An implant maker's automation team needs an automatic spray-coating cell that puts drug and polymer films on orthopaedic nails. Coating by hand gives uneven films and exposes people to the mist. The team builds the cells for its own plants. It must run two different coatings at once without their mists mixing, and handle the nails itself between loading and coating.

The liquids are not flammable. Surfaces are wiped with disinfectant after each batch. Nobody may reach moving parts while they are powered. The plants' fitters must be able to replace a failed motor, gear or bearing on site from catalogue components.

The team is a sheet-metal and machine shop. It has no money for press dies or moulds, and its edge-breaking table takes sheet up to 1.25 m wide.

| Need | Target or limit |
|---|---|
| Volume | 6 a year |
| Parts and shop labour | €150,000 each |
| Space, guards shut | 3.7 m wide, 2.4 m deep with the operator's controls, 2.7 m high |
| Heaviest single lift | 1,000 kg |
| Loading height | 800 to 1,000 mm |
| Nail | 12 mm diameter, 100 mm long, M6 stud at each end |
| Nails per load | at least 6 |
| Spray distance | adjustable, 20 to 90 mm |
| Tool interface for existing grippers | ISO 9409-1-31.5-4-M5, carrying 70 N |
| Extraction | 150 m³/h at each coating place |
| Clean air where nails wait | filtered, downward, at least 0.4 m/s at the outlet |
| Hand loads | 150 N push on the controls, 200 N pull on a door handle |
| Supply | 400 V three-phase, 16 A, 4 kW; air at 6 bar |

The designer's answer:

**Keeping two mists apart**

Two coatings at once decide the layout. One enclosure with two spray points is smaller, but each nail would collect the other's mist. Two cells in a row on one side put the second beyond any compact handler. So I set a clean handling chamber in the middle and a coating cell on each side, with a sliding gate between.

The main frame is 1,442 mm wide. Each cell adds 616 mm and a 6 mm docking gap, and its dosing box another 322 mm: 3,330 mm in all. The dosing boxes sit on the end doors, close to their nozzles, and the width still stays under 3.7 m. One welded body would weigh about 1.5 t, over the lift limit, so the three frames travel separately and each cell docks with six M10 screws.

Each cell's fan draws 150 m³/h from the chamber. The shut gate runs 4 mm off its wall. Round the sides and top of the 400 x 500 opening that leaves (2 x 500 + 400) x 4 = 5,600 mm², so air enters at about 7 m/s and mist stays in. The chamber's filter unit supplies 900 m³/h, three times what both cells take. Through its 540 x 1,000 mm opening that is 0.46 m/s.

**Reaching through the gate**

A linear handler would need a rail through each gate opening. A six-axis arm folds up, turns and reaches through, so one arm serves both cells. A complete catalogue arm would save design work, but the fitters must replace single motors, gears and bearings. I therefore build the arm from catalogue drives and buy only its controller and gripper whole.

The spindle fixes the reach. The gripper takes the holder 797 mm from the arm's vertical axis, pointing straight down. From the shoulder axis to the wrist centre that is 722 mm out and 225 mm up, or 756 mm. The upper arm is 365 mm, and the forearm √(405² + 90²) = 415 mm: 780 mm together. Links 30 mm shorter in total would not reach.

For torque I take the harder case, 6.4 kg at the fingertips plus the gripper. At full stretch the payload alone gives 63 N x 1.01 m = 64 N m at J2. I estimate 68 N m more for links and gripper, so 132 against the reducer's 137. J3 comes to an estimated 63 against 64. At J5 the payload gives 63 N x 0.23 m = 14.4 N m, about 15 with the gripper, against 16. These are the all-day ratings; for acceleration the reducers bear more at starts and stops: 333 N m at J2, 107 at J3 and 30 at J5. A coated nail in its holder is far lighter.

The motors are not the limit. J2's gives 2.4 N m x 100 x 0.65 = 156 N m, J3's 81 and J4's, at 0.7, 28, against reducers rated at 137, 64 and 22. J5's small servo gives 0.32 x 1.2 x 80 x 0.65 = 20 N m through its belt and reducer.

J1 to J4 are cartridges: strain wave reducer, frameless motor, brake and encoder round a hollow shaft. A crossed roller bearing in each reducer carries the link. The motor leads and one signal lead run through the bores; at J3 they fill 37 % of a 14 mm bore. J5's motor lies across the forearm and drives by belt. J6's sits in the wrist, which avoids a second belt and a bevel pair.

The five large links are hollow and curved. Milling them from solid wastes metal and can't easily reach the rooms inside; die casting needs a tool that six sets a year won't repay. I sand cast them in A356 with cores, walls mostly of 6 to 8 mm (the fork is heavier), draft, and 4 mm of stock on the joint faces. The covers are printed PA12, because moulds are ruled out.

A 3 mm deck would flex under the arm. The arm stands instead on a 25 mm steel plate, screwed to two 60 mm square tubes.

**Holding and coating a nail**

The gripper must not touch the coated length, so each nail gets a 316 stainless end piece screwed on at both ends. The gripper holds a 15 mm waist in one of them with acetal fingers 13.8 mm wide, which allows ±0.6 mm. The tray pockets locate a holder lengthwise within ±0.2 mm. Their 30° slopes, 3.5 mm deep, widen the mouth by 2 mm a side to catch it. Two trays of four carry eight nails, with their tops at 890 mm.

In the cell, an air chuck would need a rotary air feed. Two spring plungers in the spindle nose are enough: the arm pushes the holder in and pulls it out. An acetal saddle steadies the far end.

The nozzle rides on a 300 mm traverse and a 100 mm lift. Its axis travels from x = 1,100, over a purge cup, to x = 800; the nail lies from 808 to 908. The tip stands 10 to 110 mm above it. A 0.32 N m servo on a 5 mm screw gives 0.32 x 2π / 0.005 = 400 N before losses, ample for a few kilograms. Only the lift needs a brake.

**Frames and sheet without dies**

The frames are welded 60 x 60 x 3 steel tube, drilled after welding so that distortion doesn't move the holes. Panels are laser cut and folded. Milling the frames flat would cost more than shims, so walls and liners are 3 mm shorter than their room and a packer of 1 to 5 mm fills each gap.

The front surround and rear panel are 1,190 mm wide and fit the edge-breaking table. The main module's roof, 1,442 x 1,420 mm, and its floor pan, deck and ceiling, 1,314 x 1,420 mm, don't; their edges are broken by hand.

Cell decks, ceilings, liners, gate walls and doors are 316 stainless for the wiping. The window frames are 304 and the coating stations' plates anodised aluminium. In the chamber, deck and ceiling are 304, walls and arm painted, trays anodised. How all these bear the disinfectant is to be tested.

**Stopping, wiring and service**

The emergency stop, the locks on the two glass doors and the two cell doors, and the switches under the dosing boxes' hoods go straight to safety relays on two channels. A stop vents the air and halts the drives; torque goes off 0.5 s later and the brakes close. Switchgear sits behind the front hatch. The air valves have their own niche in the rear panel, away from it.

Assembly starts with the main frame, exhaust ducts, arm plate and deck. The arm is built on the bench from the base outward and bolted down. Its socket plate comes last, from below; slack in the base lets it hang 250 mm lower for plugging. Then come switchgear, chamber walls and filter. Each coating station is built on its own plate and slid into its cell before docking. The arm controller comes out through a rear cover.

**Check against the brief**

- Width: met, 3,330 mm. Depth: met, about 2,100 mm with the operator panel at its furthest forward. Height: met, 2,400 mm.
- Heaviest lift: to be weighed; I estimate 800 kg for the main module.
- Loading height: met, 890 mm. Nail: met, its M6 studs screw into the end pieces. Load: met, eight nails. The trays have eight places, and the machine comes with sixteen end pieces, two for each nail; eight would serve only four. Spray distance: met, 10 to 110 mm.
- Tool interface: the flange's form is met. The 70 N is, by thin margins, within every reducer's torque rating on estimated link weights, if the load's centre lies within 120 mm of the flange and 40 mm of J6's axis; to be confirmed once the links are weighed; if they are too heavy, J2 and J3 need larger reducers.
- Extraction and clean air: 150 m³/h and 0.46 m/s from the fans' ratings; to be measured with filters fitted. The foremost nail of each tray lies at y = 380 and reaches forward to 380 - 6 = 374. The filter's outlet therefore starts at 370, over all eight nails; one that started at 500 would miss two nails of each tray, at 380 and 450. Only 4 mm are to spare, so the downward flow at the front nails is to be tested. So is the separation of the two mists. The camera hangs in front of the filter, at y = 328; whether it sees all eight places from there is to be tested.
- Push on the controls: 150 N at the top of the screen x 644 mm = 97 N m gives about 21 MPa in the 48 x 4 mm tube of the panel's beam, with a screw seat deducted, against about 205 at yield. The panel's welded 160 x 6 mm spine sees more: 150 N x 455 mm = 68 N m, or 71 MPa, where weld-softened 5052 yields at about 90. Its welds and screw holes are still to be worked out. Sway and the bought arm joints are to be tested.
- Pull on a door: 200 N at the handle puts 200 x 332 / 338 = 196 N on a lock that holds 500 N. On a cell door it is 200 x 709 / 702 = 202 N, plus about 91 N from the pressed seal: 293 N, also against 500 N. The glass's flex is to be tested.
- Supply: 400 V and air at 6 bar met. The ratings add up to about 4.3 kVA, or 19 A on one 230 V phase. On separate phases the arm controller takes 10 A and the rest 9 A, so the circuit diagram must split them to keep to 16 A. The 4 kW is to be measured in a real cycle; above it, the arm must accelerate more gently.
- Guarding: in each dosing box a syringe pump pushes with 60 N at 5 mm/s, and a magnetic catch alone would let a hand reach it under power. So each hood has a coded safety switch that cuts the pump's power through the safety relays; opening a hood halts both coats. All guarding is to be validated on the finished machine.
- Repair on site: partly missed. The drives of J1 to J4 come out as cartridges, but stator, magnet ring and the rear bearing's outer ring are bonded in, so a failed motor or rear bearing needs a spare housing and shaft from the shop. J6's wave generator is bonded to its motor, so those are changed together. The bearing opposite J5's reducer is bonded into the fork, so changing it is shop work too. Before release, screwed clamp rings must hold the stators, magnet rings and these bearings instead of the bond; their room has to be worked out, and the cartridges may grow longer. J5's bearing comes out only with its trunnion, which is pressed into the wrist; whether a hand puller draws that on site is still to be checked.
- Six a year: shop hours are still to be planned.
- €150,000: not costed. Sand castings, printed covers, folded sheet and packers serve it.

The clamp rings due before release aren't in the model yet: it still has bonded stators, magnet rings and bearings.

Some weak spots stay open. Only J1 has a hard stop, so the controller's safety-rated limits must keep the arm off the glass; only the rear pane is polycarbonate. Before release, the arm's stopping distance must be shown to end short of the glass, or the other panes become polycarbonate too. The doors stay locked during a coat, so trays are changed between coats. The strong inward air flow exists only while a gate is shut; through an open one it is 0.2 m/s. So a gate must stay shut after a coat until the mist is drawn off; how long that takes is to be tested.

design.py (build123d, millimetres) builds the pieces and their assembly, and ends with product, the parts list, where each made piece names the folder of its shop programs. Part 1 of 7:

FILE: design.py
"""Implant coating cell: a main module with a six-axis arm and a loading porch, and two coating cells."""

import functools
import math
from bisect import bisect
from itertools import accumulate, product as crossed
from types import SimpleNamespace as Sizes

from build123d import *


X, Y, Z = Vector(1, 0, 0), Vector(0, 1, 0), Vector(0, 0, 1)
ADD, CUT = Mode.ADD, Mode.SUBTRACT


def both(*values):
    return [s * v for v in values for s in (-1, 1)]


def about(middle, size):
    return (middle - size / 2, middle + size / 2)


def grid(xs, ys, zs):
    """All points of the given coordinates; each is one number or several."""
    return [Vector(*p) for p in crossed(*[v if isinstance(v, (list, tuple)) else [v] for v in (xs, ys, zs)])]


def row(first, pitch, count):
    return [first + pitch * k for k in range(count)]


def ring(d, count, z=0, start=0):
    return [Vector(d / 2, 0, z).rotate(Axis.Z, start + 360 * k / count) for k in range(count)]


def place_at(point, up=Z, x=None):
    """A place at point with its z along up."""
    return Plane(origin=point, z_dir=up, x_dir=x or (Y if abs(up.X) > 0.999 else X - up * up.X)).location


# Metric screws: pitch, clearance hole (ISO 273), cap head (ISO 4762), button head (ISO 7380), key
PITCH = {3: 0.5, 4: 0.7, 5: 0.8, 6: 1.0, 8: 1.25, 10: 1.5, 16: 2.0}
CLEAR = {3: 3.4, 4: 4.5, 5: 5.5, 6: 6.6, 8: 9, 10: 11}
CAP_HEAD = {3: 5.5, 4: 7, 5: 8.5, 6: 10, 8: 13, 10: 16}
BUTTON_HEAD = {3: 5.7, 4: 7.6, 5: 9.5, 6: 10.5}
KEY = {3: 2, 4: 2.5, 5: 3, 6: 4, 8: 6, 10: 8}
# Blind rivet nuts: hole, length as set, and the thread at their far end
RIVET_NUT = {4: Sizes(hole=6, length=8.7, thread=4.5), 5: Sizes(hole=7, length=9.8, thread=5.5), 10: Sizes(hole=13, length=15.4, thread=10)}
NUT_HOLE, SCREW_LENGTHS = RIVET_NUT[5].hole, (10, 12, 14, 16, 20, 25, 30)
SUNK = 0.3  # countersunk heads lie so far under the face
SKIN, PLATE = 2, 3  # the two usual sheet thicknesses; the inside bend radius equals the thickness, unless it is given

STEEL, STAINLESS, ACID_PROOF = "mild steel S235", "stainless steel 304", "stainless steel 316"
ALLOY, SHEET_ALLOY, CAST_ALLOY = "aluminium 6061-T6", "aluminium 5052-H32", "aluminium A356"
PEEK = "acetal (POM)"
GREY, BLUE, WHITE, IVORY = "#c3c1c4 paint", "#263c6b paint", "#f0f1ee paint", "#dedfd2 paint"
BRUSHED, ANODISED, BLACK = "stainless steel", "anodised aluminium", "black plastic"

# Frames of square tube, welded; their holes, and those for the surround's nuts, are drilled after welding
TUBE, TUBE_WALL, TUBE_R = 60, 3, 4
HEAD_WAY = 18  # an M10 head passes one wall of a tube and clamps the other
POST_X, FRONT_Y, REAR_Y, POST_Z = 691, 285, 1645, (100, 2050)
LOW_RAIL, DECK_RAIL, CELL_DECK_RAIL, CEILING_RAIL, TOP_RAIL = 130, 757, 925, 1730, 2020
MAIN_RAILS, CELL_RAILS = (LOW_RAIL, DECK_RAIL, CEILING_RAIL, TOP_RAIL), (LOW_RAIL, CELL_DECK_RAIL, CEILING_RAIL, TOP_RAIL)
MAIN_Y = (FRONT_Y + REAR_Y) / 2
MAIN_HALF, MAIN_FRONT, BACK = POST_X - TUBE / 2, FRONT_Y - TUBE / 2, REAR_Y + TUBE / 2
FACE_SCREW_X, FACE_SCREW_UP, SHEET_SCREW_X = 380, 18, 520  # rivet nuts in the cross rails: outer face, and top and bottom
CELL_POST_X, CELL_FRONT_Y = (757, 1313), 435
CELL_X, CELL_Y = sum(CELL_POST_X) / 2, (CELL_FRONT_Y + REAR_Y) / 2
CELL_IN, CELL_OUT, CELL_FRONT = CELL_POST_X[0] - TUBE / 2, CELL_POST_X[1] + TUBE / 2, CELL_FRONT_Y - TUBE / 2
CELL_SCREW_X, CELL_SCREW_Y = (805, 1184), about(CELL_Y, 800)
DOCK_Y, DOCK_GAP = row(CELL_Y - 450, 450, 3), CELL_IN - POST_X - TUBE / 2
FOOT_X, CELL_FOOT_Y, FOOT_D, FOOT_STEM, FOOT_CLEAR = 640, about(CELL_Y, 600), 115, (30, 125), 18
FOOT_PLATE, FOOT_NUT = Sizes(x=(-39, 81), t=16), 8
DECK_Z, CELL_DECK_Z = DECK_RAIL + TUBE / 2 + PLATE, CELL_DECK_RAIL + TUBE / 2 + PLATE
CEILING_Z = CEILING_RAIL - TUBE / 2 - PLATE
ARM_Y, ARM_PLATE, ARM_BOLTS, BEARER_Y = 1180, Sizes(w=360, d=320, t=25, hole=156, r=8, ledge=19), both(150), 130
LEDGE_SCREWS = grid(both(ARM_PLATE.w / 2 + 10), 0, 0) + grid(0, both(ARM_PLATE.d / 2 + 10), 0)  # the deck lies on a ledge all round the arm plate
DECK_RAIL_Y = (690, 955, 1405)  # further cross rails under the deck
CEILING_BEARER = Sizes(x=345, w=30, screws=row(MAIN_Y - 400, 400, 3))  # beside the filter's rim; the ceiling hangs under them
PACKER = 3  # walls and liners are so much lower than their room; a strip of 1 to 5, chosen at fitting, fills the gap over each

# Blue post covers, about the middle of the post
COVER = Sizes(x=(-94, 32), front=-65, chamfer=16, short=-33, long=115, z=(80, 2056))
COVER_Z = sum(COVER.z) / 2
COVER_SCREWS = (-825, 0, 825)
GRIP = Sizes(x=-29, z=1125, w=44, h=228, deep=26)

# Porch and surround
PORCH_X, PORCH_Z = 595, (130, 2060)
DOOR_X, SILL_Z, HEAD_Z = 422, 855, 1890
HATCH_X, HATCH_Z, HATCH_GAP = 420, (155, 752), 2
LIP, REAR_LIP = 42, 30
EDGE_SCREW_X, TOP_SCREW_Z, BOTTOM_SCREW_Z = row(-535, 214, 6), 2042, 142
SIDE_SCREW_X, SIDE_SCREW_Z = 570, row(190, 300, 7)
JAMB_SCREW_X, JAMB_SCREW_Z = 437, row(865, 250, 5)
LINTEL_SCREW_X, HEAD_SCREW_Z, SILL_SCREW_Z = row(-405, 270, 4), 1905, 828
KEEPER_SCREW_X, KEEPER_SCREW_Z, LOCK_X, LOCK_Z, LOCK_D = (330, 390), 775, 360, 690, 19
HOOK_X, PULL = 214, Sizes(x=218, z=610, w=84, h=50, rim=6, deep=24)
SWITCH_AT, SWITCH_SCREWS = Vector(505, 0, 1028), grid(both(24), 0, both(24))
CONDUIT_AT, CONDUIT_D, CONDUIT_SLOPE = (150, 185), 28, Vector(0.3, 0, -1).normalized()
VALANCE_Z, VALANCE_SCREW_X, TYPE_PLATE_AT = 1692, row(-320, 320, 3), (684, 413)

# Glass doors
GLASS, GLASS_X, GLASS_Z = 8, (3, 415), (SILL_Z + 4, HEAD_Z - 4)
HINGE = Sizes(x=412, y=-8, z=(972, 1762), h=84, w=56, knuckle=14, glass_screws=(372, 22), jamb_screws=(34, 26))
BAR = Sizes(x=80, y=-45, z=(1068, 1662), d=22, posts=(1170, 1560), post_d=14)
GUARD_LOCK = Sizes(x=(5, 142), y=(19, 59), z=(1817, HEAD_Z), screws=(25, 120), bolts=(35, 62), armature=8, nose=26, heel=6)

# Chamber
WALL_X, WALL_LIP, WALL_SCREW_Y = 440, 36, about(MAIN_Y, 760)
PORT = Sizes(w=620, z=(956, 1664), r=60)
SIDE_WINDOW = Sizes(y=(310, 570), z=(930, 1664), r=20)
PANE, PANE_LAP = 6, 15
REAR_PANE = Sizes(t=8, lap=30, frame=4, screws=(200, 240))
BAY = Sizes(y=7, x=(480, 655), screws=grid((500, 630), 45, 0))  # end walls of the bays between chamber and cells, about the posts' line
SERVICE = Sizes(x=270, z=(162, 700), lap=25, screws=grid(both(283), 0, row(200, 230, 3)), pulls=grid(both(150), 0, 300), vents=520)  # rear opening for the controller
FILTER = Sizes(w=600, d=1060, h=230, y=870, rim=25)  # its outlet starts in front of the foremost nails
AIR_SLOT_X, AIR_SLOT_Y = 405, row(400, 160, 8)
LAMP_X, LAMP_Y, LAMP_L = 385, 940, 900
CAMERA_Y = 328  # between the front rail and the filter
TRAY = Sizes(x=152, y=485, w=215, d=370, t=15, top=890, pins=both(170), nests=row(-105, 70, 4), pocket=300, foot=28)
STAND_SCREWS = grid(both(TRAY.w / 2 + 16), both(130), 0)
STACK = Sizes(x=505, y=120, d=101.6, wall=1.5, top=2365, rim=114, duct_z=1875, duct_y=720, bend=110, flange=150, screws=ring(128, 4, 0, 45))
TOWER = Sizes(y=100, d=70, top=2400, lens=57, cap=52, spigot=58, screws=27)

# Cells
CELL_PANEL_X = (755, 1217)
CELL_WINDOW = Sizes(x=(795, 1186), z=(990, 1668))
TRANSFER = Sizes(w=400, z=(1000, 1500), r=20, lap=20)
END_PANEL_Y = about(CELL_Y, 976)
LINER = Sizes(rear=BACK - TUBE - PLATE, lip=48, sheath=1.5)
CELL_DOOR = Sizes(w=740, h=725, lap=20, gap=5, seal=7, armature=8, hinges=both(270), handle=CELL_Y - 335, handle_screws=both(80), lock=CELL_Y - 385, lock_screws=both(25))  # in the end wall
CELL_DOOR_X = about(CELL_OUT + PLATE + CELL_DOOR.gap + PLATE / 2, PLATE)
DOOR_FRAME = Sizes(tube=40, wall=2, r=3, vent=4, y=(736, 1370), z=(1029, 1658))  # inside the door, behind the end box's walls
CELL_HINGE = Sizes(x=CELL_DOOR_X[1] + 8, y=CELL_Y + CELL_DOOR.w / 2 + 4, h=80, leaf=4, base=31, flap=-36, screws=both(24))
HINGE_BAR = Sizes(t=CELL_DOOR.gap + PLATE, y=(CELL_HINGE.y + 2, CELL_HINGE.y + 82), lap=20)
DOCK_SEAL = Sizes(t=4, w=16, y=(FRONT_Y + COVER.long + 2, REAR_Y - COVER.long - 2), z=(DECK_RAIL, CEILING_RAIL + 16))
BOX = Sizes(w=590, h=605, z=1338, base=86, deep=311, gap=2, hinges=(-230, 0, 230), hinge_screw=17)
BOX_TRAY = Sizes(w=560, out=271, h=40, z=992)
BOX_SCREWS = grid(both(250), both(260), 0)
HOOD_SWITCH = Sizes(w=36, h=26, t=13, off=16, screws=11)  # switch and actuator lie so far off the middle of the gap under the hood
EXTRACTOR = Sizes(x=1010, w=260, h=235, rim=22, mouth=180, switch_d=60, switch_h=40)
CELL_LAMP = Sizes(x=1000, y=520, l=380)

# Holes for cables and tubes
DECK_WAY, WAY_D = (545, 760), 50
CELL_WAY = Sizes(y=1500, x=1200, d=50, t=PLATE, lines={"spindle": 7, "traverse": 7, "lift": 7, "shutter": 8, "supply": 8, "air": 4, "lock": 5}, pcd=30)
BOX_WAY = Sizes(y=CELL_Y + 200, z=1560, d=40, t=SKIN + PLATE, lines={"supply": 8, "air": 4, "gas": 4, "sound": 4, "liquid": 1.6}, pcd=20)
INLET_X, INLET_Z, INLET_D, INLET_LEAD = 430, 260, 25, 12

# The arm. In each link x is forward, z up, and y toward the upper arm's side.
BASE_H, SHOULDER_X, SHOULDER_Z, UPPER_ARM, ELBOW_OFFSET, FOREARM, FLANGE_X = 160, 75, 285, 365, 90, 405, 80
POSE = {"J1": 5, "J2": -42, "J3": 35, "J4": -8, "J5": 97, "J6": 45}
RANGE = {"J1": (-170, 170), "J2": (-100, 135), "J3": (-209, 76), "J4": (-190, 190), "J5": (-120, 120), "J6": (-360, 360)}
SIDE_FACE, ELBOW_FACE, JOINT_GAP = 63, 70, 2  # faces of shoulder and elbow toward the next link
HUB_R, ELBOW_R, ROLL_R, CAST_WALL, PRINT_WALL = 84, 62, 52, 7, 3
BASE = Sizes(foot=200, foot_t=14, low=200, high=188, bolts=grid(both(80), both(80), 0), dowel=8, dowel_deep=12, dowels=[Vector(90, 58) * s for s in (1, -1)])
STOP = Sizes(r=84, pin=10, length=20, held=12, width=11, deep=7, at=90, each_way=RANGE["J1"][1] + 2)  # J1's hard stop: a pin under the shoulder, in an arc of the base's rim
TURRET = Sizes(d=188, top=184, crown=372, floor=15, opening=92, lid=108)
SHOULDER_BACK, ELBOW_BACK, ROLL_BACK = -70, -52, -55  # rims that carry the round covers
ARM_RIM, ARM_WAIST, ARM_COVER = 132, 58, (170, 160)
ARM_SEAM = 180  # the cover is in two lengths
ARM_BOSSES = grid(-48, both(54), 0) + grid(about(ARM_SEAM, 40), both(48), 0) + grid(UPPER_ARM + 30, both(41), 0)
TOOL_GLAND = Vector(0, 43, 160)
TUBE_END, SPIGOT = 200, Sizes(d=72, length=18, screws=6)
FORK = Sizes(r=42, half=50, gap=30, root=345, cover=69, motor=300, window=(262, 330), wide=50)
CHEEK_SCREWS = grid((250, 352), 0, both(22)) 
WRIST = Sizes(r=38, flat=29, face=45, bore=42, back=-48, tail=-53, tail_r=24, trunnion=32, way=28, output=27, seat=23)
BELT = Sizes(pitch=3, teeth=92, small=20, large=24, w=6, y=59, back=0.8, land=0.38, tooth=1.1)
GRIPPER = Sizes(adapter=10, body=80, jaw=96, tip=157, tcp=150, stroke=6, ears=27, dowel_deep=6, dowels=grid(0, both(14), 0))
FINGER = Sizes(slot=14, play=0.2, face=9, vee=5, root=4, seat=2)
SHELF, PILOT = 12, 2
# The arm's loom, of thin-wall ETFE cores. A motor lead has three phases, earth and a brake pair of 0.14 mm2:
# 0.75 mm2 (cores of 1.5) on J1 and J2, 0.34 mm2 (1.15) on J3, 0.2 mm2 (0.9) on J4 to J6.
# One screened signal lead, 8 x 0.14 mm2, carries the encoders' common bus and the gripper's cores, with a spur to each encoder.
MOTOR_LEADS, SIGNAL_LEAD, SPUR, LEAD_HOLE = (5.5, 5.5, 4.5, 3.5, 3.5, 3.5), 4, 2.5, 6
LINER_WALL, LINER_PLAY = 0.5, 0.02  # the leads fill 37 % of the bore of J3, and 31 % of that of J4
SEAL_PRESS, LIP_PRESS, BEARING_PRESS, BOND = 0.4, 0.6, 0.01, 0.04  # interference of seals, their lips and bearing rings; the play of a bonded seat
SEAL_SHOULDER, WEAR_SLEEVE = 1.5, Sizes(wall=1.5, lead=3, angle=15)
INPUT_THREAD, SHAFT_FLAT, PULLEY_FLAT = 4.5, 0.4, 0.5
# A diamond pin's head and the grinding relief under it, as parts of its diameter; with its play it takes up 0.06 each way in the distance of two holes
DIAMOND = Sizes(land=0.2, waist=0.75, neck=0.9, relief=0.2, play=0.02)


def joint_size(name, **sizes):
    """A joint cartridge along z; the reducer's flange seats on z = 0 and its output looks up"""
    j = Sizes(name=name, **sizes)
    j.mouth, j.flange, j.sleeve, j.recess, j.spot = j.out + 3, -4, j.body + 4, j.od + 1, 3 * j.om
    j.land, j.seal, j.seal_z = j.od - 11, j.recess + 2 * SEAL_SHOULDER, j.out - 2  # the seal's two diameters, and the shoulder that it is pressed onto
    j.boss = j.land - 2 * WEAR_SLEEVE.wall - BOND
    j.stack_front = j.input - 3
    j.stack_back = j.stack_front - j.stack
    j.wall = j.stack_back - 7
    j.rear, j.journal = j.input + INPUT_THREAD - 0.5 - j.lengths[2], j.bearing[1] + BEARING_PRESS
    j.back = j.wall - 9
    j.brake_d, j.brake_back = j.stator - 10, j.back - 15
    j.end = j.brake_back - 9
    j.brake_screws = ring(j.brake_d - 8, 3, 0, 90)
    j.lead, j.plug = Vector(1 - j.stator / 2, 0, j.back), Vector(-4 - j.brake_d / 2, 0, j.end)  # where the motor's leads leave the housing, and the mouth of their plug
    j.ring_screw = Vector(j.journal / 2, 0, j.brake_back - 3)
    j.flange_screws, j.input_screws = ring(j.pcd, 12, 0, 15), ring(j.ipcd, 6)
    j.dowel, j.output_screws = X * (j.opcd + j.shaft) / 4, ring(j.opcd, j.count, 0, 180 / j.count)
    return j


# rating: the reducer's torque in N m, all day and at start and stop. Each motor gives more: 156, 81 and 28 all day, at 65 to 70 % efficiency.
# socket: the amperes, height and width of the motor's plug.
LARGE = joint_size("Large", unit="unit 32", ratio=100, rating=(137, 333), od=147, ft=11, pcd=132, m=5, body=115, depth=32.5, out=25, bore=36, shaft=44, outd=97, opcd=72, om=5, count=12,
                   ind=54, ipcd=45, im=4, input=-39.5, stator=85, stack=23, gap=63, rotor=51, torque=2.4, bearing=(6807, 35, 47, 7), hollow=30, liner=28, floor=10, lengths=(25, 16, 30),
                   brake=2.5, socket=(16, 13, 16), grams=(3060, 900, 400, 464, 191, 380))
MEDIUM = joint_size("Medium", unit="high-torque unit 20", ratio=100, rating=(64, 107), od=95, ft=8, pcd=84, m=3, body=74, depth=25.5, out=19, bore=21, shaft=26, outd=62, opcd=46, om=4, count=8,
                    ind=34, ipcd=27.5, im=3, input=-31.5, stator=70, stack=18, gap=51, rotor=40, torque=1.25, bearing=(6804, 20, 32, 7), hollow=16.5, liner=15, floor=7, lengths=(20, 12, 25),
                    brake=1.2, socket=(7, 10, 11), grams=(938, 276, 120, 273, 112, 240))
SMALL = joint_size("Small", unit="unit 17", ratio=80, rating=(22, 43), od=84, ft=7, pcd=74, m=3, body=64, depth=28.5, out=20, bore=19, shaft=24, outd=54, opcd=40, om=3, count=12,
                   ind=32, ipcd=25.5, im=3, input=-35.5, stator=60, stack=10, gap=43, rotor=33, torque=0.5, bearing=(6803, 17, 26, 5), hollow=14, liner=12.5, floor=8, lengths=(20, 12, 20),
                   brake=0.6, socket=(7, 10, 11), grams=(680, 200, 80, 140, 54, 160))
FLAT = Sizes(od=70, pcd=62, body=54, seat=42, ft=6, outd=40, opcd=22, shaft=8, ratio=80, dowel=4)  # J5 reducer
MINI = Sizes(od=56, pcd=49, body=42, outd=36, opcd=28, motor=38, motor_l=95, pilot=30, out=69, ratio=50, dowel=3, dowel_r=7)  # J6 reducer and motor
TOOL = Sizes(d=40, pcd=31.5, recess=20)  # ISO 9409-1-31.5-4-M5
SERVO = Sizes(square=40, pilot=30, pcd=46, shaft=8, length=78, braked=108)  # 40 mm servo flange; lengths at 100 W
BOARD = Sizes(w=44, d=76, t=1.6, x=44, holes=grid(both(17), both(33), 0), lift=5, pitch=8, brakes=8,
              inlets=(Vector(-14, 9), Vector(-14, -14)), signal=Vector(2, 25), battery=Vector(17, 12))
BATTERY = Sizes(at=Vector(-16, 48), size=(58, 17, 16), screws=grid(both(33), 0, 0), way=Vector(36, 54), way_d=12)
SERVICE_LOOP = Sizes(d=(116, 132), z=2, pitch=6.5)  # in the base each lead makes three quarters of a turn, some 350 of slack
SOCKET_X, SOCKET_PLATE = -22, Sizes(d=188, z=-ARM_PLATE.t - PLATE, screws=ring(172, 4, 0, 90))

ARM_AT = Pos(0, ARM_Y, DECK_Z) * Rot(0, 0, -90)
# Where the cartridges sit in the link that carries them
J1_AT = Pos(0, 0, BASE_H - LARGE.mouth)
J2_AT = Plane(origin=(SHOULDER_X, SIDE_FACE - LARGE.mouth, SHOULDER_Z), x_dir=X, z_dir=Y).location
J3_AT = Plane(origin=(0, SIDE_FACE - MEDIUM.mouth, 0), x_dir=X, z_dir=Y).location
J4_AT = Plane(origin=(ELBOW_FACE - SMALL.mouth, 0, ELBOW_OFFSET), x_dir=Y, z_dir=X).location
# ... and where the driven links meet them; the upper arm lies with y of the arm along its z
ARM_J2_AT, ARM_J3_AT = Pos(0, 0, SIDE_FACE - LARGE.mouth), Pos(UPPER_ARM, 0, SIDE_FACE - MEDIUM.mouth)
TUBE_J4_AT = Pos(0, 0, ELBOW_FACE - SMALL.mouth)
SHOULDER_LID = Sizes(at=place_at((SHOULDER_X, SHOULDER_BACK, SHOULDER_Z), -Y), d=2 * HUB_R - 4, h=32, screws=ring(2 * HUB_R - 18, 4, 0, 45), opening=2 * HUB_R - 32)
ELBOW_LID = Sizes(at=place_at((0, ELBOW_BACK, 0), -Y), d=2 * ELBOW_R - 4, h=24, screws=ring(2 * ELBOW_R - 17, 3, 0, 90), opening=2 * ELBOW_R - 29)
ROLL_LID = Sizes(at=place_at((ROLL_BACK, 0, ELBOW_OFFSET), -X), d=2 * ROLL_R - 2, h=24, screws=ring(2 * ROLL_R - 14, 3, 0, 30), opening=2 * ROLL_R - 26)
TOP_LID = Sizes(at=Pos(0, 0, TURRET.crown), d=TURRET.lid, h=7, screws=ring(TURRET.lid - 9, 3), opening=TURRET.opening - 2)

# Sections of the cast links: along, across from and to, sideways from and to, fullness, parting
SHOULDER_ROWS = [(172, -90, 90, -90, 60, 2.0, 0), (200, -90, 100, -86, 60, 2.2, 0), (250, -87, 118, -72, 60, 2.6, 0), (310, -80, 118, -63, 59, 3.0, 0), (350, -70, 100, -60, 58, 3.0, 0), (TURRET.crown + 5, -59, 70, -56, 56, 2.5, 0)]
ELBOW_ROWS = [(ROLL_BACK - 5, 38, 142, -52, 52, 2.0, 0), (-40, 22, 143, -52, 52, 2.3, 0), (-15, -2, 145, -49, 55, 3.0, 0), (10, -8, 146, -49, 56, 3.2, 0), (40, 14, 145, -52, 55, 2.7, 0), (ELBOW_FACE + 5, 37, 143, -53, 53, 2.0, 0)]
FORK_ROWS = [(TUBE_END - 5, -43, 43, -43, 43, 2.0, 0), (220, -43, 43, -47, 47, 2.4, 0), (250, -42, 42, -55, 55, 4.0, 0), (300, -42, 42, -58, 58, 5.0, 0), (365, -43, 43, -58, 58, 5.0, 0)]

# Coating station, in the right cell's coordinates
STATION = Sizes(x=(740, 1215), y=(ARM_Y - 90, ARM_Y + 245), t=15)
STATION_Z, SPINDLE_Z = CELL_DECK_Z + STATION.t, 1070
STATION_SCREWS = grid((810, 1195), (STATION.y[0] + 20, STATION.y[1] - 20), 0)
HOLDER = Sizes(shank=10, collar=16, length=50, neck=28, waist=12, waist_l=15, groove=11, root=8.2, implant=100, implant_d=12)
NEST_Z, NEST_L = 8, HOLDER.implant + 2 * (HOLDER.length - HOLDER.neck) + 0.4  # the pocket holds the collars within 0.2 and catches them within 2.5; the fingers allow 0.6
NEST_LEAD = Sizes(angle=30, tray=3.5, steady=6, collar=1)  # slopes off the upright, so deep, at the rims of pocket, seats and steady; the collar's chamfer
SPINDLE = Sizes(nose=940, socket=18, bush=16, nose_d=32, head=(970, 1020), wide=66, bell=45, pcd=50, bearing=(6002, 15, 32, 9), seal=(17, 30, 7), spacer=12)
HOLDER_X = SPINDLE.nose + SPINDLE.socket - HOLDER.length - HOLDER.implant / 2
# A holder is laid into the steady 20 short of its place, and then pushed into the socket.
STEADY = Sizes(x=HOLDER_X - HOLDER.implant / 2 - HOLDER.length - 10, t=16, wide=50, top=8)
FOOT_SCREWS, FOOT_THREAD = both(18), 18
DRIP = Sizes(x=860, w=160, d=110, h=20)
PURGE = Sizes(d=50, h=50, top=1164, w=76, leg=45, screws=grid(both(24), 66, 0))  # under the parked nozzle
STAGE = Sizes(w=60, h=42, rail=30, carriage=60, lead=5, screw_z=15, bracket=44, bolts=20)
TRAVERSE = Sizes(stroke=300, x=1100, z=1386, y=ARM_Y + 194)
LIFT = Sizes(stroke=100, z=TRAVERSE.z + 35)
CROSS_T, GANTRY = 10, Sizes(x=(750, 1180), t=15, top=TRAVERSE.z + 50, window=((815, 1115), (1030, 1316)), bolts=row(775, 127, 4))
NOZZLE = Sizes(tip=1186, shelf=1296, d=36, neck=20, bracket=5)  # the tip stands 10 to 110 over an implant
SHUTTER = Sizes(stroke=25, y=52, h=22, blade=5)
GATE = Sizes(stroke=420, z=1570, y=ARM_Y - 210, length=580, t=4, gap=4)
GUIDE = Sizes(length=880, t=16, z=(960, 990), play=0.5, screw_z=968, screws=both(130, 390))
HOSE = Sizes(d=22, axis=15, ear=4, screws=grid(both(21), 0, 0), carriage=124, head=76)  # to the spray head; heights of its clamps over the traverse and the nozzle's shelf
HOSE_AT = Vector(TRAVERSE.x - TRAVERSE.stroke / 2, TRAVERSE.y - STAGE.h + HOSE.axis, CEILING_Z)
PUMP = Sizes(x=-20, y=40, stroke=30)
GENERATOR_AT, BOTTLE_AT, SENSOR_AT, GAS_AT = Vector(-170, 20), Vector(110, -120), Vector(110, 140), Vector(215, 40)
DOSING_SCREWS = [p + Y * s for p, s in ((GENERATOR_AT, 140), (Vector(PUMP.x, PUMP.y), 78), (BOTTLE_AT, 115), (SENSOR_AT, 38), (GAS_AT, 60)) for s in both(s)]

# Operator panel and its arm
PANEL = Sizes(at=(-710, -300, 1435), lean=6, w=470, h=490, deep=88, rim=12, leg=25, screen=(392, 296), screen_z=62)
BUTTONS = {"Emergency stop": (-178, -150), "Key switch": (-178, -208), "Stop button": (74, -150), "Reset button": (127, -150), "Start button": (180, -150)}
BUTTON_HOLE, USB_AT, BEZEL_SCREW = 22.3, (175, -112), 150
ARM_TUBE = Sizes(d=48, wall=4, z=1000, x=12)
SWIVEL = Sizes(x=-715, y=150, screw_span=70, screw_z=(760, 900), low=735, high=925, plate=6)
SPINE = Sizes(w=160, t=6, r=9, h=345, foot=66, way=19)

# Switchgear behind the hatch, and the arm's controller
MOUNT = Sizes(x=both(405), z=(140, 784), y=MAIN_FRONT - PLATE)
DIN_RAIL = Sizes(x=(-370, 150), z=(660, 450), screws=(-360, 140))  # EN 60715, 35 x 7.5
DUCT = Sizes(z=(555, 345), w=40, h=60, screws=(-340, 120))
DRIVE_X, DRIVE_Z = (225, 325), 600
EARTH_BAR = Sizes(at=Vector(260, 290), poles=row(-49.5, 11, 10), screws=both(68), high=16)
MOUNT_WAY, MOUNT_WAY_D = (290, 425), 90
JAMB_WAY, GUARD_WAY, GUARD_PLUG_Z = (150, 555), (215, 60), 1842
CONTROLLER = Sizes(y=860, w=440, d=380, h=180)
CONTROLLER_SCREWS = grid(both(CONTROLLER.w / 2 + 12), about(CONTROLLER.y, 280), 0)

# The air service stands in an open niche of the rear panel, away from the switchgear; in it z looks to the rear and y is up
NICHE = Sizes(x=-445, z=445, w=260, h=540, deep=120, way=Vector(85, 60))
NICHE_AT = Plane(origin=(NICHE.x, BACK - NICHE.deep, NICHE.z), x_dir=-X, z_dir=Y).location
AIR_AT, EXHAUST_AT, VALVE_AT = Vector(0, -140), Vector(0, 42), Vector(0, 190)
AIR_SCREWS = [p + Y * s for p, half in ((AIR_AT, 95), (EXHAUST_AT, 60), (VALVE_AT, 60)) for s in both(half)]

# The arm's brake release lies flush in the right jamb, and the pendant's socket in the porch's left side
RELEASE = Sizes(y=150, z=1330, w=56, h=170, deep=50, rim=8, screws=both(97), buttons=row(-69, 23, 7))
PENDANT_AT = (150, 1200)

FIELD_BOX, ROOF_LANES = Vector(480, 900, CEILING_Z + PLATE), (1790, 1958)  # and the heights of the leads over the ceiling
CONDUIT_WAY, CONDUIT_R = ((-800, 112), (-778, 400), (-660, 690)), 95
SLEEVE = Sizes(d=12, x=FOREARM + 55, r=57)  # the gripper's service loop
AIR, LIQUID, GREY_LEAD, SERVO_LEAD, EARTH = "blue plastic", "white plastic", "grey rubber", "orange rubber", "#8fb82a plastic"


# ---------------------------------------------------------------- features

PIECES, MAKERS, FLIPS = {}, {}, {}


def piece(name, flip, entry):
    """Lists a piece. flip names its own plane of symmetry, about which it is turned over for the left cell."""
    def listed(make):
        PIECES[name], MAKERS[name], FLIPS[name] = entry, functools.cache(make), flip
        return make
    return listed


def made(name, material, finish, flip="x", **more):
    return piece(name, flip, {"folder": name.lower().replace(" ", "_"), "material": material, "finish": finish, **more})


def bought(name, title, material, finish, grams, flip="x", **more):
    return piece(name, flip, {"bought": title, "material": material, "finish": finish, "grams": grams, **more})


def threads(points, way, d, depth, male=False):
    return [{"male": male, "d": d, "pitch": PITCH[d], "from": list(p), "to": list(p + way * depth)} for p in points]


def fine_thread(d, pitch, start, end, male=True):
    return [{"male": male, "d": d, "pitch": pitch, "from": list(start), "to": list(end)}]


def block(xs, ys, zs, r=0, axis=Z, mode=ADD, at=Location()):
    """A box between the given limits; its edges along axis are rounded by r."""
    low, high = (Vector(*(f(v) for v in (xs, ys, zs))) for f in (min, max))
    box = Solid.make_box(*(high - low), Plane(low))
    add((box.fillet(r, box.edges().filter_by(Axis((0, 0, 0), axis))) if r else box).moved(at), mode=mode)


def rods(points, way, d, length, mode=ADD):
    add([Solid.make_cylinder(d / 2, length, Plane(origin=p, z_dir=way)) for p in points], mode=mode)


def holes(points, way, d, depth):
    rods(points, way, d, depth, CUT)


def pierce(points, way, d, reach=PLATE + 1):
    """Holes through a sheet that lies within reach of the points."""
    holes([p - way * reach for p in points], way, d, 2 * reach)


def tapped(points, way, d, depth):
    """Blind threads, with the core hole three pitches deeper."""
    holes(points, way, d, depth)
    holes(points, way, round(d - PITCH[d], 1), depth + 3 * PITCH[d])


def countersunk(d, point, way, depth):
    mouth = 2.24 * d + 2 * SUNK
    turned((0, 0), (mouth, 0), (CLEAR[d], (mouth - CLEAR[d]) / 2), (CLEAR[d], depth), (0, depth), mode=CUT, at=place_at(point, way))


def disc(d, z0, z1, mode=ADD, at=Location()):
    add(Solid.make_cylinder(d / 2, abs(z1 - z0), Plane.XY.offset(min(z0, z1))).moved(at), mode=mode)


def spun(*points):
    """The solid of revolution about z of an outline of (diameter, z) or (diameter, z, corner radius)."""
    with BuildSketch(Plane.XZ, mode=Mode.PRIVATE) as outline:
        Polygon(*[(p[0] / 2, p[1]) for p in points], align=None)
        for d, z, r in [p for p in points if len(p) == 3]:
            fillet(outline.vertices().sort_by_distance((d / 2, z, 0))[0], r)
    return Solid.revolve(outline.sketch.face(), 360, Axis.Z)


def turned(*points, mode=ADD, at=Location()):
    add(spun(*points).moved(at), mode=mode)


def folded(path, t, axis, span, inside=None):
    """Folded sheet, drawn out along axis over span. path runs along one face of it, in the other two coordinates, with the metal on its left."""
    def point(p):
        return Vector(*{0: (span[0], p.X, p.Y), 1: (p.X, span[0], p.Y), 2: (p.X, p.Y, span[0])}[[X, Y, Z].index(axis)])

    def face_line(lift):
        corners = [Vector(*p) for p in path]
        ways = [(b - a).normalized() for a, b in zip(corners, corners[1:])]
        first = last = corners[0] + Z.cross(ways[0]) * lift
        edges = []
        for corner, a, b in zip(corners[1:], ways, ways[1:]):
            left = math.copysign(1, a.cross(b).Z)
            radius = (inside or t) + t * (left > 0)
            centre = corner - a * radius * math.tan(math.radians(a.get_angle(b)) / 2) + Z.cross(a) * radius * left
            arc = [centre - Z.cross(w.normalized()) * (radius * left - lift) for w in (a, a + b, b)]
            edges += [Edge.make_line(point(last), point(arc[0])), Edge.make_three_point_arc(*map(point, arc))]
            last = arc[-1]
        end = corners[-1] + Z.cross(ways[-1]) * lift
        return point(first), point(end), edges + [Edge.make_line(point(last), point(end))]

    (a0, a1, near), (b0, b1, far) = face_line(0), face_line(t)
    add(Solid.extrude(Face(Wire([*near, Edge.make_line(a1, b1), *far, Edge.make_line(b0, a0)])), axis * (span[1] - span[0])))


def pan(width, depth, height, t, gap=0.2):
    """A sheet pan on z = 0 with four walls that close at the corners, over corner reliefs."""
    w, d, relief = width / 2, depth / 2, 2 * t + 1  # the corners are welded and ground flush; drawn as folded
    folded([(-w, height), (-w, 0), (w, 0), (w, height)], t, Y, both(d - relief))
    folded([(-d, height), (-d, 0), (d, 0), (d, height)], t, X, both(w - relief))
    for s in (-1, 1):
        block((s * w, s * (w - t)), both(d), (relief + t, height))
        block(both(w - t - gap), (s * d, s * (d - t)), (relief + t, height))


def make_screw(standard, d, length):
    tip = 0.12 * d
    with BuildPart() as screw:
        shank = [(0, -length), (d - 2 * tip, -length), (d, tip - length), (d, 0)]
        if standard == "ISO4762":
            top, head = d, [(CAP_HEAD[d], 0), (CAP_HEAD[d], 0.9 * d), (CAP_HEAD[d] - 0.2 * d, d)]
        elif standard == "ISO7380":
            top, head = 0.55 * d, [(BUTTON_HEAD[d], 0), (BUTTON_HEAD[d], 0.08 * d), (0.88 * BUTTON_HEAD[d], 0.25 * d), (0.45 * BUTTON_HEAD[d], 0.55 * d)]
        elif standard == "ISO4026":
            top, head = 0, []
        else:
            top, shank, head = 0, shank[:3], [(d, -0.62 * d), (2.24 * d, 0)]
        turned(*shank, *head, (0, top))
        with BuildSketch(Plane.XY.offset(top)):
            RegularPolygon(KEY[d] / 2 if head else d / 4, 6, major_radius=False)
        extrude(amount=-0.4 * d, mode=CUT)
    return screw.part


def make_ring(bore, outside, width):
    with BuildPart() as band:
        disc(outside, 0, width)
        disc(bore, 0, width, CUT)
    return band.part


def ring_nut(name, d, pitch, outside, high, material="brass C360", finish="nickel"):
    piece(name, "x", {"bought": f"ring nut M{d} x {pitch}, {outside} across, {high} high", "material": material, "finish": finish,
                      "threads": fine_thread(d, pitch, (0, 0, 0), (0, 0, high), False)})(functools.partial(make_ring, d, outside, high))


def make_rivet_nut(d):  # as set, without its thin head and the fold behind the sheet
    nut = RIVET_NUT[d]
    with BuildPart() as sleeve:
        turned((d + 0.6, 0), (nut.hole, 0), (nut.hole, -nut.length), (d, -nut.length), (d, nut.thread - nut.length), (d + 0.6, nut.thread - nut.length))
    return sleeve.part


for nut_d, nut_sizes in RIVET_NUT.items():
    bought(f"Rivet nut M{nut_d}", f"blind rivet nut M{nut_d}, stainless, knurled, thin head, for 3 mm sheet", STAINLESS, BRUSHED, round(0.065 * nut_d ** 2, 1),
           threads=threads([-Z * nut_sizes.length], Z, nut_d, nut_sizes.thread))(functools.partial(make_rivet_nut, nut_d))


def make_grommet(hole, t):
    """Its sheet lies from z = 0 to t."""
    wall = 4 if hole < 20 else 8
    with BuildPart() as grommet:
        turned((hole - wall, -2), (hole + wall, -2), (hole + wall, 0), (hole, 0), (hole, t), (hole + 3, t), (hole - 1, t + 3), (hole - wall, t + 3))
    return grommet.part


def lanes(way):
    """Where each line passes a cable entry."""
    return dict(zip(way.lines, ring(way.pcd, len(way.lines))))


def make_cable_entry(way):
    """About the middle of its sheet. The membrane closes the hole, and grips each line where it is pierced."""
    face, top = way.t / 2, way.t / 2 + 3
    with BuildPart() as entry:
        turned((0, -top), (way.d - 1, -top), (way.d + 3, -face), (way.d, -face), (way.d, face), (way.d + 3, face), (way.d - 1, top), (0, top))
        for name, p in lanes(way).items():
            pierce([p], Z, way.lines[name], top)
    return entry.part


for entry_name, entry_way in (("Deck cable entry", CELL_WAY), ("Door cable entry", BOX_WAY)):
    bought(entry_name, f"membrane cable entry IP66 for a {entry_way.d} mm hole in {entry_way.t} mm sheet, {len(entry_way.lines)} lines", "rubber EPDM", "grey rubber", entry_way.d // 3, "z")(functools.partial(make_cable_entry, entry_way))


def ball_bearing(number, bore, outside, width):
    """Lists the inner and the outer ring of a sealed ball bearing."""
    split = bore + 0.32 * (outside - bore)
    for part, sizes in (("inner", (bore, split)), ("outer", (split + 0.2, outside))):
        title = f"BEARING {number}" if bore <= 25 else f"sealed ball bearing {number}, {bore} x {outside} x {width}"
        piece(f"Bearing {number} {part} ring", "x", {"bought": title, "material": "bearing steel 100Cr6", "finish": "steel"})(functools.partial(make_ring, *sizes, width))


def section(x, y0, y1, z0, z1, n, mid, slope, side):
    """The outline across X at x: y0 to y1 wide at height mid, z0 to z1 high. n: 2 an ellipse, 3 full, 6 nearly square; (above, below) if they differ. Both halves lean in from mid by slope, the draft."""
    y, half, edges = (y0 + y1) / 2, (y1 - y0) / 2, []
    for high, power in zip((z1 - mid, z0 - mid), n if isinstance(n, tuple) else (n, n)):
        if abs(high) < 1e-6:
            edges.append(Edge.make_line((x, y1, mid), (x, y0, mid)))
            continue
        lean = min(slope * abs(high), 0.6 * half)
        turns = [k * math.pi / 400 for k in range(401)]
        rise = [abs(math.sin(t)) ** (2 / power) if 0 < k < 400 else 0 for k, t in enumerate(turns)]
        fine = [Vector(x, y + (half - lean * r) * math.copysign(abs(math.cos(t)) ** (2 / power), math.cos(t)), mid + high * r) for t, r in zip(turns, rise)]
        run = [0, *accumulate((b - a).length for a, b in zip(fine, fine[1:]))]
        spots = [(bisect(run, s := run[-1] * k / 12) - 1, s) for k in range(1, 12)]
        points = [fine[0], *(fine[i] + (fine[i + 1] - fine[i]) * ((s - run[i]) / (run[i + 1] - run[i])) for i, s in spots), fine[-1]]
        ways = [Vector(0, -lean, way * high).normalized() * (run[-1] / 12) for way in (1, -1)]
        edges.append(Edge.make_spline(points, ways, parameters=list(range(13)), scale=False))
    return Wire([edges[side < 0], Edge.make_line((x, y0, mid), (x, y1, mid))] if side else edges)


def rounded(s, depth, how):
    """Rows that close the end s over depth: a "dome", a barrel about "y" or "z" (which narrows at its tip, for draft), or "flat" with an edge of that radius."""
    x, y0, y1, z0, z1, n, mid = s
    y, out = (y0 + y1) / 2, []
    for f in (0.12, 0.2, 0.3, 0.4, 0.5, 0.6, 0.7, 0.8, 0.87, 0.93, 0.97, 0.99, 1):
        fy, fz = {"dome": (f, f), "y": (1, f), "z": (f, 1 - (1 - f) ** 4 * 1.3), "flat": (1, 1)}[how]
        edge = abs(depth) * (1 - f) * (how == "flat")
        out.append((x + depth * (1 - math.sqrt(1 - f * f)), y + (y0 - y) * fy + edge, y + (y1 - y) * fy - edge, mid + (z0 - mid) * fz + edge, mid + (z1 - mid) * fz - edge, n, mid))
    return out


def even(rows):
    """Rows at even steps, on curves that pass through the given ones and never overshoot them: a loft through uneven sections bulges."""
    flat = [(*r[:5], *(r[5] if isinstance(r[5], tuple) else (r[5], r[5])), r[6]) for r in rows]
    steps = [math.hypot(b[0] - a[0], max(abs(v - u) for u, v in zip(a[1:5], b[1:5]))) for a, b in zip(flat, flat[1:])]
    rates = [[(v - u) / h for u, v in zip(a, b)] for a, b, h in zip(flat, flat[1:], steps)]
    slopes = [rates[0], *([2 * p * q / (p + q) if p * q > 0 else 0 for p, q in zip(a, b)] for a, b in zip(rates, rates[1:])), rates[-1]]
    out, count = [], min(max(round(sum(steps) / 15), 20), 40)
    for i in range(count):
        s, k = i * sum(steps) / (count - 1), 0
        while k < len(steps) - 1 and s > steps[k]:
            s, k = s - steps[k], k + 1
        t, h = s / steps[k], steps[k]
        r = [(1 + 2 * t) * (1 - t) ** 2 * a + t * (1 - t) ** 2 * h * p + t * t * (3 - 2 * t) * b + t * t * (t - 1) * h * q for a, b, p, q in zip(flat[k], flat[k + 1], slopes[k], slopes[k + 1])]
        out.append((*r[:5], (r[5], r[6]), r[7]))
    return out


def laid(rows, wall, start, end, past):
    rows = [(*r[:5], r[5] if len(r) > 5 else 2.5, r[6] if len(r) > 6 else (r[3] + r[4]) / 2) for r in rows]
    if wall:
        slope = lambda k, i: (rows[min(k + 1, len(rows) - 1)][i] - rows[max(k - 1, 0)][i]) / (rows[min(k + 1, len(rows) - 1)][0] - rows[max(k - 1, 0)][0])
        rows = [(r[0], *(r[i] + wall * math.hypot(1, slope(k, i)) * (1 if i % 2 else -1) for i in range(1, 5)), *r[5:]) for k, r in enumerate(rows)]
    for way, how in ((1, start), (-1, end)):
        first, rest = (rows[0], rows[1:]) if way > 0 else (rows[-1], rows[-2::-1])
        first = (first[0] + way * (wall if how else -past * bool(wall)), *first[1:])
        rows = ((rounded(first, way * max(how[0] - wall, 1), how[1]) if how else [first]) + rest)[::way]
    return even(rows)


def body(rows, wall=0.0, start=None, end=None, side=0, past=1.0, draft=1.5, at=Plane.XY):
    """A smooth solid along X through rows (x, y0, y1, z0, z1, n, mid); n and mid may be left off; mid = z0 (a flat bottom) is for solid bodies with square or dome ends only.
    start, end: (depth, "dome", "y", "z" or "flat") closes that end inside the first or last x, round or with an edge radius, and the next row lies further in than depth; None cuts it square and leaves it open.
    With wall: the room inside, which runs past an open end. side: 1 or -1 gives only what lies above or below mid; a room then reaches 1 past it, so that a half shell is the one less the other. at: where X, Y and Z lie."""
    rows = [(*r[:6], r[6] - side * bool(wall)) for r in laid(rows, wall, start, end, past)]
    near = [(rows[max(k - 1, 0)], rows[min(k + 1, len(rows) - 1)]) for k in range(len(rows))]
    steep = [min(math.hypot(1, max(abs(b[1] - a[1]), abs(b[2] - a[2])) / (b[0] - a[0])), 4) for a, b in near]
    return Solid.make_loft([at * section(*r, math.tan(math.radians(draft)) * s, side) for r, s in zip(rows, steep)])


# ---------------------------------------------------------------- frames

def square_tube(length):
    """Frame tube along x, about its middle."""
    block(about(0, length), about(0, TUBE), about(0, TUBE), TUBE_R, X)
    block(about(0, length), about(0, TUBE - 2 * TUBE_WALL), about(0, TUBE - 2 * TUBE_WALL), TUBE_R - TUBE_WALL, X, CUT)


def wall_holes(xs, outward, d, up=0):
    holes([p + outward * TUBE / 2 for p in grid(xs, 0, up)], -outward, d, TUBE_WALL)


def face_screws(y, rails):
    return grid(both(FACE_SCREW_X), y, [z + FACE_SCREW_UP for z in rails])


@made("Post", STEEL, GREY, "z")
def make_post():
    with BuildPart() as tube:
        square_tube(POST_Z[1] - POST_Z[0])
        wall_holes([COVER_Z - sum(POST_Z) / 2 + z for z in COVER_SCREWS], Y, NUT_HOLE)
    return tube.part


@made("Cross rail", STEEL, GREY)
def make_cross_rail():
    with BuildPart() as tube:
        square_tube(2 * MAIN_HALF)
        wall_holes(both(FACE_SCREW_X), -Y, NUT_HOLE, FACE_SCREW_UP)
        wall_holes(both(SHEET_SCREW_X), Z, NUT_HOLE)
        wall_holes(both(SHEET_SCREW_X), -Z, NUT_HOLE)
        wall_holes(both(FOOT_X), -Z, FOOT_CLEAR)
    return tube.part


@made("Valance rail", STEEL, GREY)
def make_valance_rail():
    with BuildPart() as tube:
        square_tube(2 * MAIN_HALF)
        wall_holes(VALANCE_SCREW_X, -Y, NUT_HOLE)
        wall_holes(both(SHEET_SCREW_X), -Z, NUT_HOLE)
    return tube.part


@made("Side rail", STEEL, GREY, "y")
def make_side_rail():
    with BuildPart() as tube:
        square_tube(REAR_Y - FRONT_Y - TUBE)
        wall_holes([y - MAIN_Y for y in DOCK_Y], -Y, RIVET_NUT[10].hole)
    return tube.part


@made("Arm bearer", STEEL, GREY)
def make_arm_bearer():
    with BuildPart() as tube:
        square_tube(2 * MAIN_HALF)
        wall_holes(ARM_BOLTS, Z, CLEAR[10])
        wall_holes(ARM_BOLTS, -Z, HEAD_WAY)
    return tube.part


@made("Ceiling bearer", STEEL, GREY)
def make_ceiling_bearer():
    length, w = REAR_Y - FRONT_Y - TUBE, CEILING_BEARER.w
    with BuildPart() as tube:
        block(about(0, length), about(0, w), about(0, TUBE), TUBE_R, X)
        block(about(0, length), about(0, w - 2 * TUBE_WALL), about(0, TUBE - 2 * TUBE_WALL), TUBE_R - TUBE_WALL, X, CUT)
        wall_holes([y - MAIN_Y for y in CEILING_BEARER.screws], -Z, NUT_HOLE)
    return tube.part


@made("Cell cross rail", STEEL, GREY, "z")
def make_cell_cross_rail():
    with BuildPart() as tube:
        square_tube(CELL_POST_X[1] - CELL_POST_X[0] - TUBE)
        for outward in (-Y, Z, -Z):
            wall_holes([x - CELL_X for x in CELL_SCREW_X], outward, NUT_HOLE)
    return tube.part


@made("Cell side rail", STEEL, GREY)
def make_cell_side_rail():
    with BuildPart() as tube:
        square_tube(REAR_Y - CELL_FRONT_Y - TUBE)
        for outward in (-Y, Z, -Z):
            wall_holes([y - CELL_Y for y in CELL_SCREW_Y], outward, NUT_HOLE)
        wall_holes([y - CELL_Y for y in CELL_FOOT_Y], -Z, FOOT_CLEAR)
        wall_holes([y - CELL_Y for y in DOCK_Y], -Y, CLEAR[10])
        wall_holes([y - CELL_Y for y in DOCK_Y], Y, HEAD_WAY)
    return tube.part


@made("Foot plate", STEEL, GREY, "y")
def make_foot_plate():
    with BuildPart() as plate:
        block(FOOT_PLATE.x, about(0, TUBE), (-FOOT_PLATE.t, 0), 4)
        holes(grid(0, 0, 0), -Z, 16, FOOT_PLATE.t)
    return plate.part


@made("Docking strip", STEEL, GREY)
def make_docking_strip():
    with BuildPart() as strip:
        block(about(0, DOCK_GAP), (DOCK_Y[0] - 25, DOCK_Y[-1] + 25), about(0, 40), 3, X)
        pierce(grid(0, DOCK_Y, 0), X, RIVET_NUT[10].hole + 2)  # clears the nut's thin head, and still backs the screw's
    return strip.part


FOOT = "levelling foot M16 x 100, base 115, 1000 kg"


@bought("Foot pad", FOOT, "PA6-GF30", BLACK, 170)
def make_foot_pad():
    with BuildPart() as pad:
        turned((0, 0), (FOOT_D, 0), (FOOT_D, 13, 6), (44, 24), (0, 24))
    return pad.part


@bought("Foot stem", FOOT, STAINLESS, BRUSHED, 190, threads=threads(grid(0, 0, FOOT_STEM[1]), -Z, 16, FOOT_STEM[1] - FOOT_STEM[0] - 4, True))
def make_foot_stem():
    with BuildPart() as stem:
        turned((0, 24), (42, 24), (26, FOOT_STEM[0]), (16, FOOT_STEM[0]), (16, FOOT_STEM[1] - 1), (14, FOOT_STEM[1]), (0, FOOT_STEM[1]))
    return stem.part


@piece("Foot nut", "x", {"bought": "ISO4035 M16", "finish": BRUSHED})
def make_foot_nut():
    with BuildPart() as nut:
        with BuildSketch():
            RegularPolygon(12, 6, major_radius=False)
            Circle(8, mode=CUT)
        extrude(amount=FOOT_NUT)
    return nut.part


def post_cover():
    (x0, x1), front, c = COVER.x, COVER.front, COVER.chamfer
    folded([(x0, COVER.short), (x0, front + c), (x0 + c, front), (x1 - c, front), (x1, front + c), (x1, COVER.long)], SKIN, Z, [z - COVER_Z for z in COVER.z])
    pierce(grid(x1, 0, COVER_SCREWS), X, CLEAR[5])


@made("Post cover", STEEL, BLUE, "z")
def make_post_cover():
    with BuildPart() as cover:
        post_cover()
    return cover.part


@made("Right grip cover", STEEL, BLUE)
def make_right_grip_cover():
    with BuildPart() as cover:
        post_cover()
        block(about(GRIP.x, GRIP.w), about(COVER.front, 10), about(GRIP.z - COVER_Z, GRIP.h), 3, Y, CUT)
    return cover.part


@made("Left grip cover", STEEL, BLUE)
def make_left_grip_cover():
    return mirror(make_right_grip_cover(), Plane.YZ)

@made("Post cap", STEEL, BLUE, "z")
def make_post_cap():
    x0, x1, front, c = COVER.x[0] + SKIN, COVER.x[1] - SKIN, COVER.front + SKIN, COVER.chamfer - 1
    with BuildPart() as cap:
        with BuildSketch():
            Polygon((x0, COVER.short), (x0, front + c), (x0 + c, front), (x1 - c, front), (x1, front + c), (x1, COVER.short), align=None)
            fillet(vertices().sort_by(Axis.Y)[:4], 3)
        extrude(amount=SKIN / 2, both=True)
    return cap.part


def recessed_grip(w, h, rim, deep):
    """A snap-in shell for a cut-out of w x h in a sheet whose outer face is y = 0."""
    block(about(0, w + 2 * rim), (-2, 0), about(0, h + 2 * rim), 4, Y)
    block(about(0, w), (0, deep), about(0, h), 3, Y)
    for s in (-1, 1):  # barbs
        add(Solid.extrude(Face(Wire.make_polygon([(s * x, y, -h / 4) for x, y in ((w / 2, SKIN), (w / 2 + 0.6, SKIN), (w / 2, SKIN + 6))])), Z * h / 2))
    block(about(0, w - 4), (-2, deep - 2), about(0, h - 4), 2, Y, CUT)


@bought("Post grip", "recessed grip 236 x 52, snap-in", "ABS", "#1d3059 plastic", 70)
def make_post_grip():
    with BuildPart() as grip:
        recessed_grip(GRIP.w, GRIP.h, 4, GRIP.deep)
    return grip.part


# ---------------------------------------------------------------- porch

def porch_side():
    folded([(PORCH_X - LIP, SKIN), (PORCH_X, SKIN), (PORCH_X, MAIN_FRONT), (PORCH_X - REAR_LIP, MAIN_FRONT)], PLATE, Z, (PORCH_Z[0] + PLATE, PORCH_Z[1] - PLATE))
    for zs in ((0, HATCH_Z[0] + 12), (PORCH_Z[1] - LIP - 2, PORCH_Z[1])):  # room for the lips of floor and roof
        block((0, PORCH_X), (0, 12), zs, mode=CUT)
    pierce(grid(SIDE_SCREW_X, SKIN, SIDE_SCREW_Z), Y, NUT_HOLE)


@made("Right porch side", STEEL, GREY)
def make_right_porch_side():
    with BuildPart() as side:
        porch_side()
    return side.part


@made("Left porch side", STEEL, GREY)
def make_left_porch_side():
    with BuildPart() as side:
        porch_side()
        pierce(grid(PORCH_X, about(SWIVEL.y, SWIVEL.screw_span), SWIVEL.screw_z), X, CLEAR[8])
        pierce(grid(PORCH_X, *CONDUIT_AT), X, 32.5)
        pierce(grid(PORCH_X, *PENDANT_AT), X, BUTTON_HOLE)
        mirror(about=Plane.YZ, mode=Mode.REPLACE)
    return side.part


def jamb_sheet():
    folded([(DOOR_X + REAR_LIP, MAIN_FRONT), (DOOR_X, MAIN_FRONT), (DOOR_X, SKIN), (DOOR_X + LIP, SKIN)], PLATE, Z, (PORCH_Z[0] + PLATE, HEAD_Z + LIP))
    block((0, PORCH_X), (0, 12), (0, HATCH_Z[0] + 12), mode=CUT)
    pierce(grid(JAMB_SCREW_X, SKIN, JAMB_SCREW_Z), Y, NUT_HOLE)
    pierce(grid(DOOR_X, HINGE.jamb_screws[0], [z + s for z in HINGE.z for s in both(HINGE.jamb_screws[1])]), X, NUT_HOLE)
    pierce(grid(DOOR_X, *JAMB_WAY), X, WAY_D)


@made("Right jamb", STEEL, WHITE)
def make_right_jamb():
    with BuildPart() as jamb:
        jamb_sheet()
        block(about(DOOR_X, 10), about(RELEASE.y, RELEASE.w), about(RELEASE.z, RELEASE.h), 3, X, CUT)
        pierce(grid(DOOR_X, RELEASE.y, [RELEASE.z + z for z in RELEASE.screws]), X, NUT_HOLE)
    return jamb.part


@made("Left jamb", STEEL, WHITE)
def make_left_jamb():
    with BuildPart() as jamb:
        jamb_sheet()
        mirror(about=Plane.YZ, mode=Mode.REPLACE)
    return jamb.part


@made("Sill", STEEL, WHITE)
def make_sill():
    with BuildPart() as sill:
        folded([(MAIN_FRONT, DECK_Z), (MAIN_FRONT, SILL_Z), (SKIN, SILL_Z), (SKIN, SILL_Z - LIP)], PLATE, X, both(DOOR_X))
        pierce(grid(LINTEL_SCREW_X, SKIN, SILL_SCREW_Z), Y, NUT_HOLE)
    return sill.part


@made("Door head", STEEL, WHITE)
def make_door_head():
    with BuildPart() as head:
        folded([(SKIN, HEAD_Z + LIP), (SKIN, HEAD_Z), (MAIN_FRONT, HEAD_Z), (MAIN_FRONT, HEAD_Z + REAR_LIP)], PLATE, X, both(DOOR_X))
        pierce(grid(LINTEL_SCREW_X, SKIN, HEAD_SCREW_Z), Y, NUT_HOLE)
        pierce(grid(both(*GUARD_LOCK.screws), sum(GUARD_LOCK.y) / 2, HEAD_Z), Z, NUT_HOLE)
        pierce(grid(both(GUARD_WAY[0]), GUARD_WAY[1], HEAD_Z), Z, 12)
    return head.part


@made("Porch floor", STEEL, GREY)
def make_porch_floor():
    with BuildPart() as floor:
        folded([(SKIN, HATCH_Z[0] + 10), (SKIN, PORCH_Z[0]), (MAIN_FRONT, PORCH_Z[0])], PLATE, X, both(PORCH_X))
        for x in both(HOOK_X):  # room for the hooks of the hatch
            block(about(x, 50), (0, 10), (HATCH_Z[0] - 10, HATCH_Z[0] + 20), 3, Y, CUT)
        pierce(grid(EDGE_SCREW_X, SKIN, BOTTOM_SCREW_Z), Y, NUT_HOLE)
    return floor.part


@made("Porch roof", STEEL, GREY)
def make_porch_roof():
    with BuildPart() as roof:
        folded([(MAIN_FRONT, PORCH_Z[1]), (SKIN, PORCH_Z[1]), (SKIN, PORCH_Z[1] - LIP)], PLATE, X, both(PORCH_X))
        pierce(grid(EDGE_SCREW_X, SKIN, TOP_SCREW_Z), Y, NUT_HOLE)
        pierce(grid(both(STACK.x), STACK.y, PORCH_Z[1]), Z, STACK.d + 0.4)
        pierce(mirrored([p + Vector(STACK.x, STACK.y, PORCH_Z[1]) for p in STACK.screws]), Z, NUT_HOLE)
        pierce(grid(both(TOWER.screws), TOWER.y, PORCH_Z[1]), Z, NUT_HOLE)
        pierce(grid(0, TOWER.y, PORCH_Z[1]), Z, 14)
    return roof.part
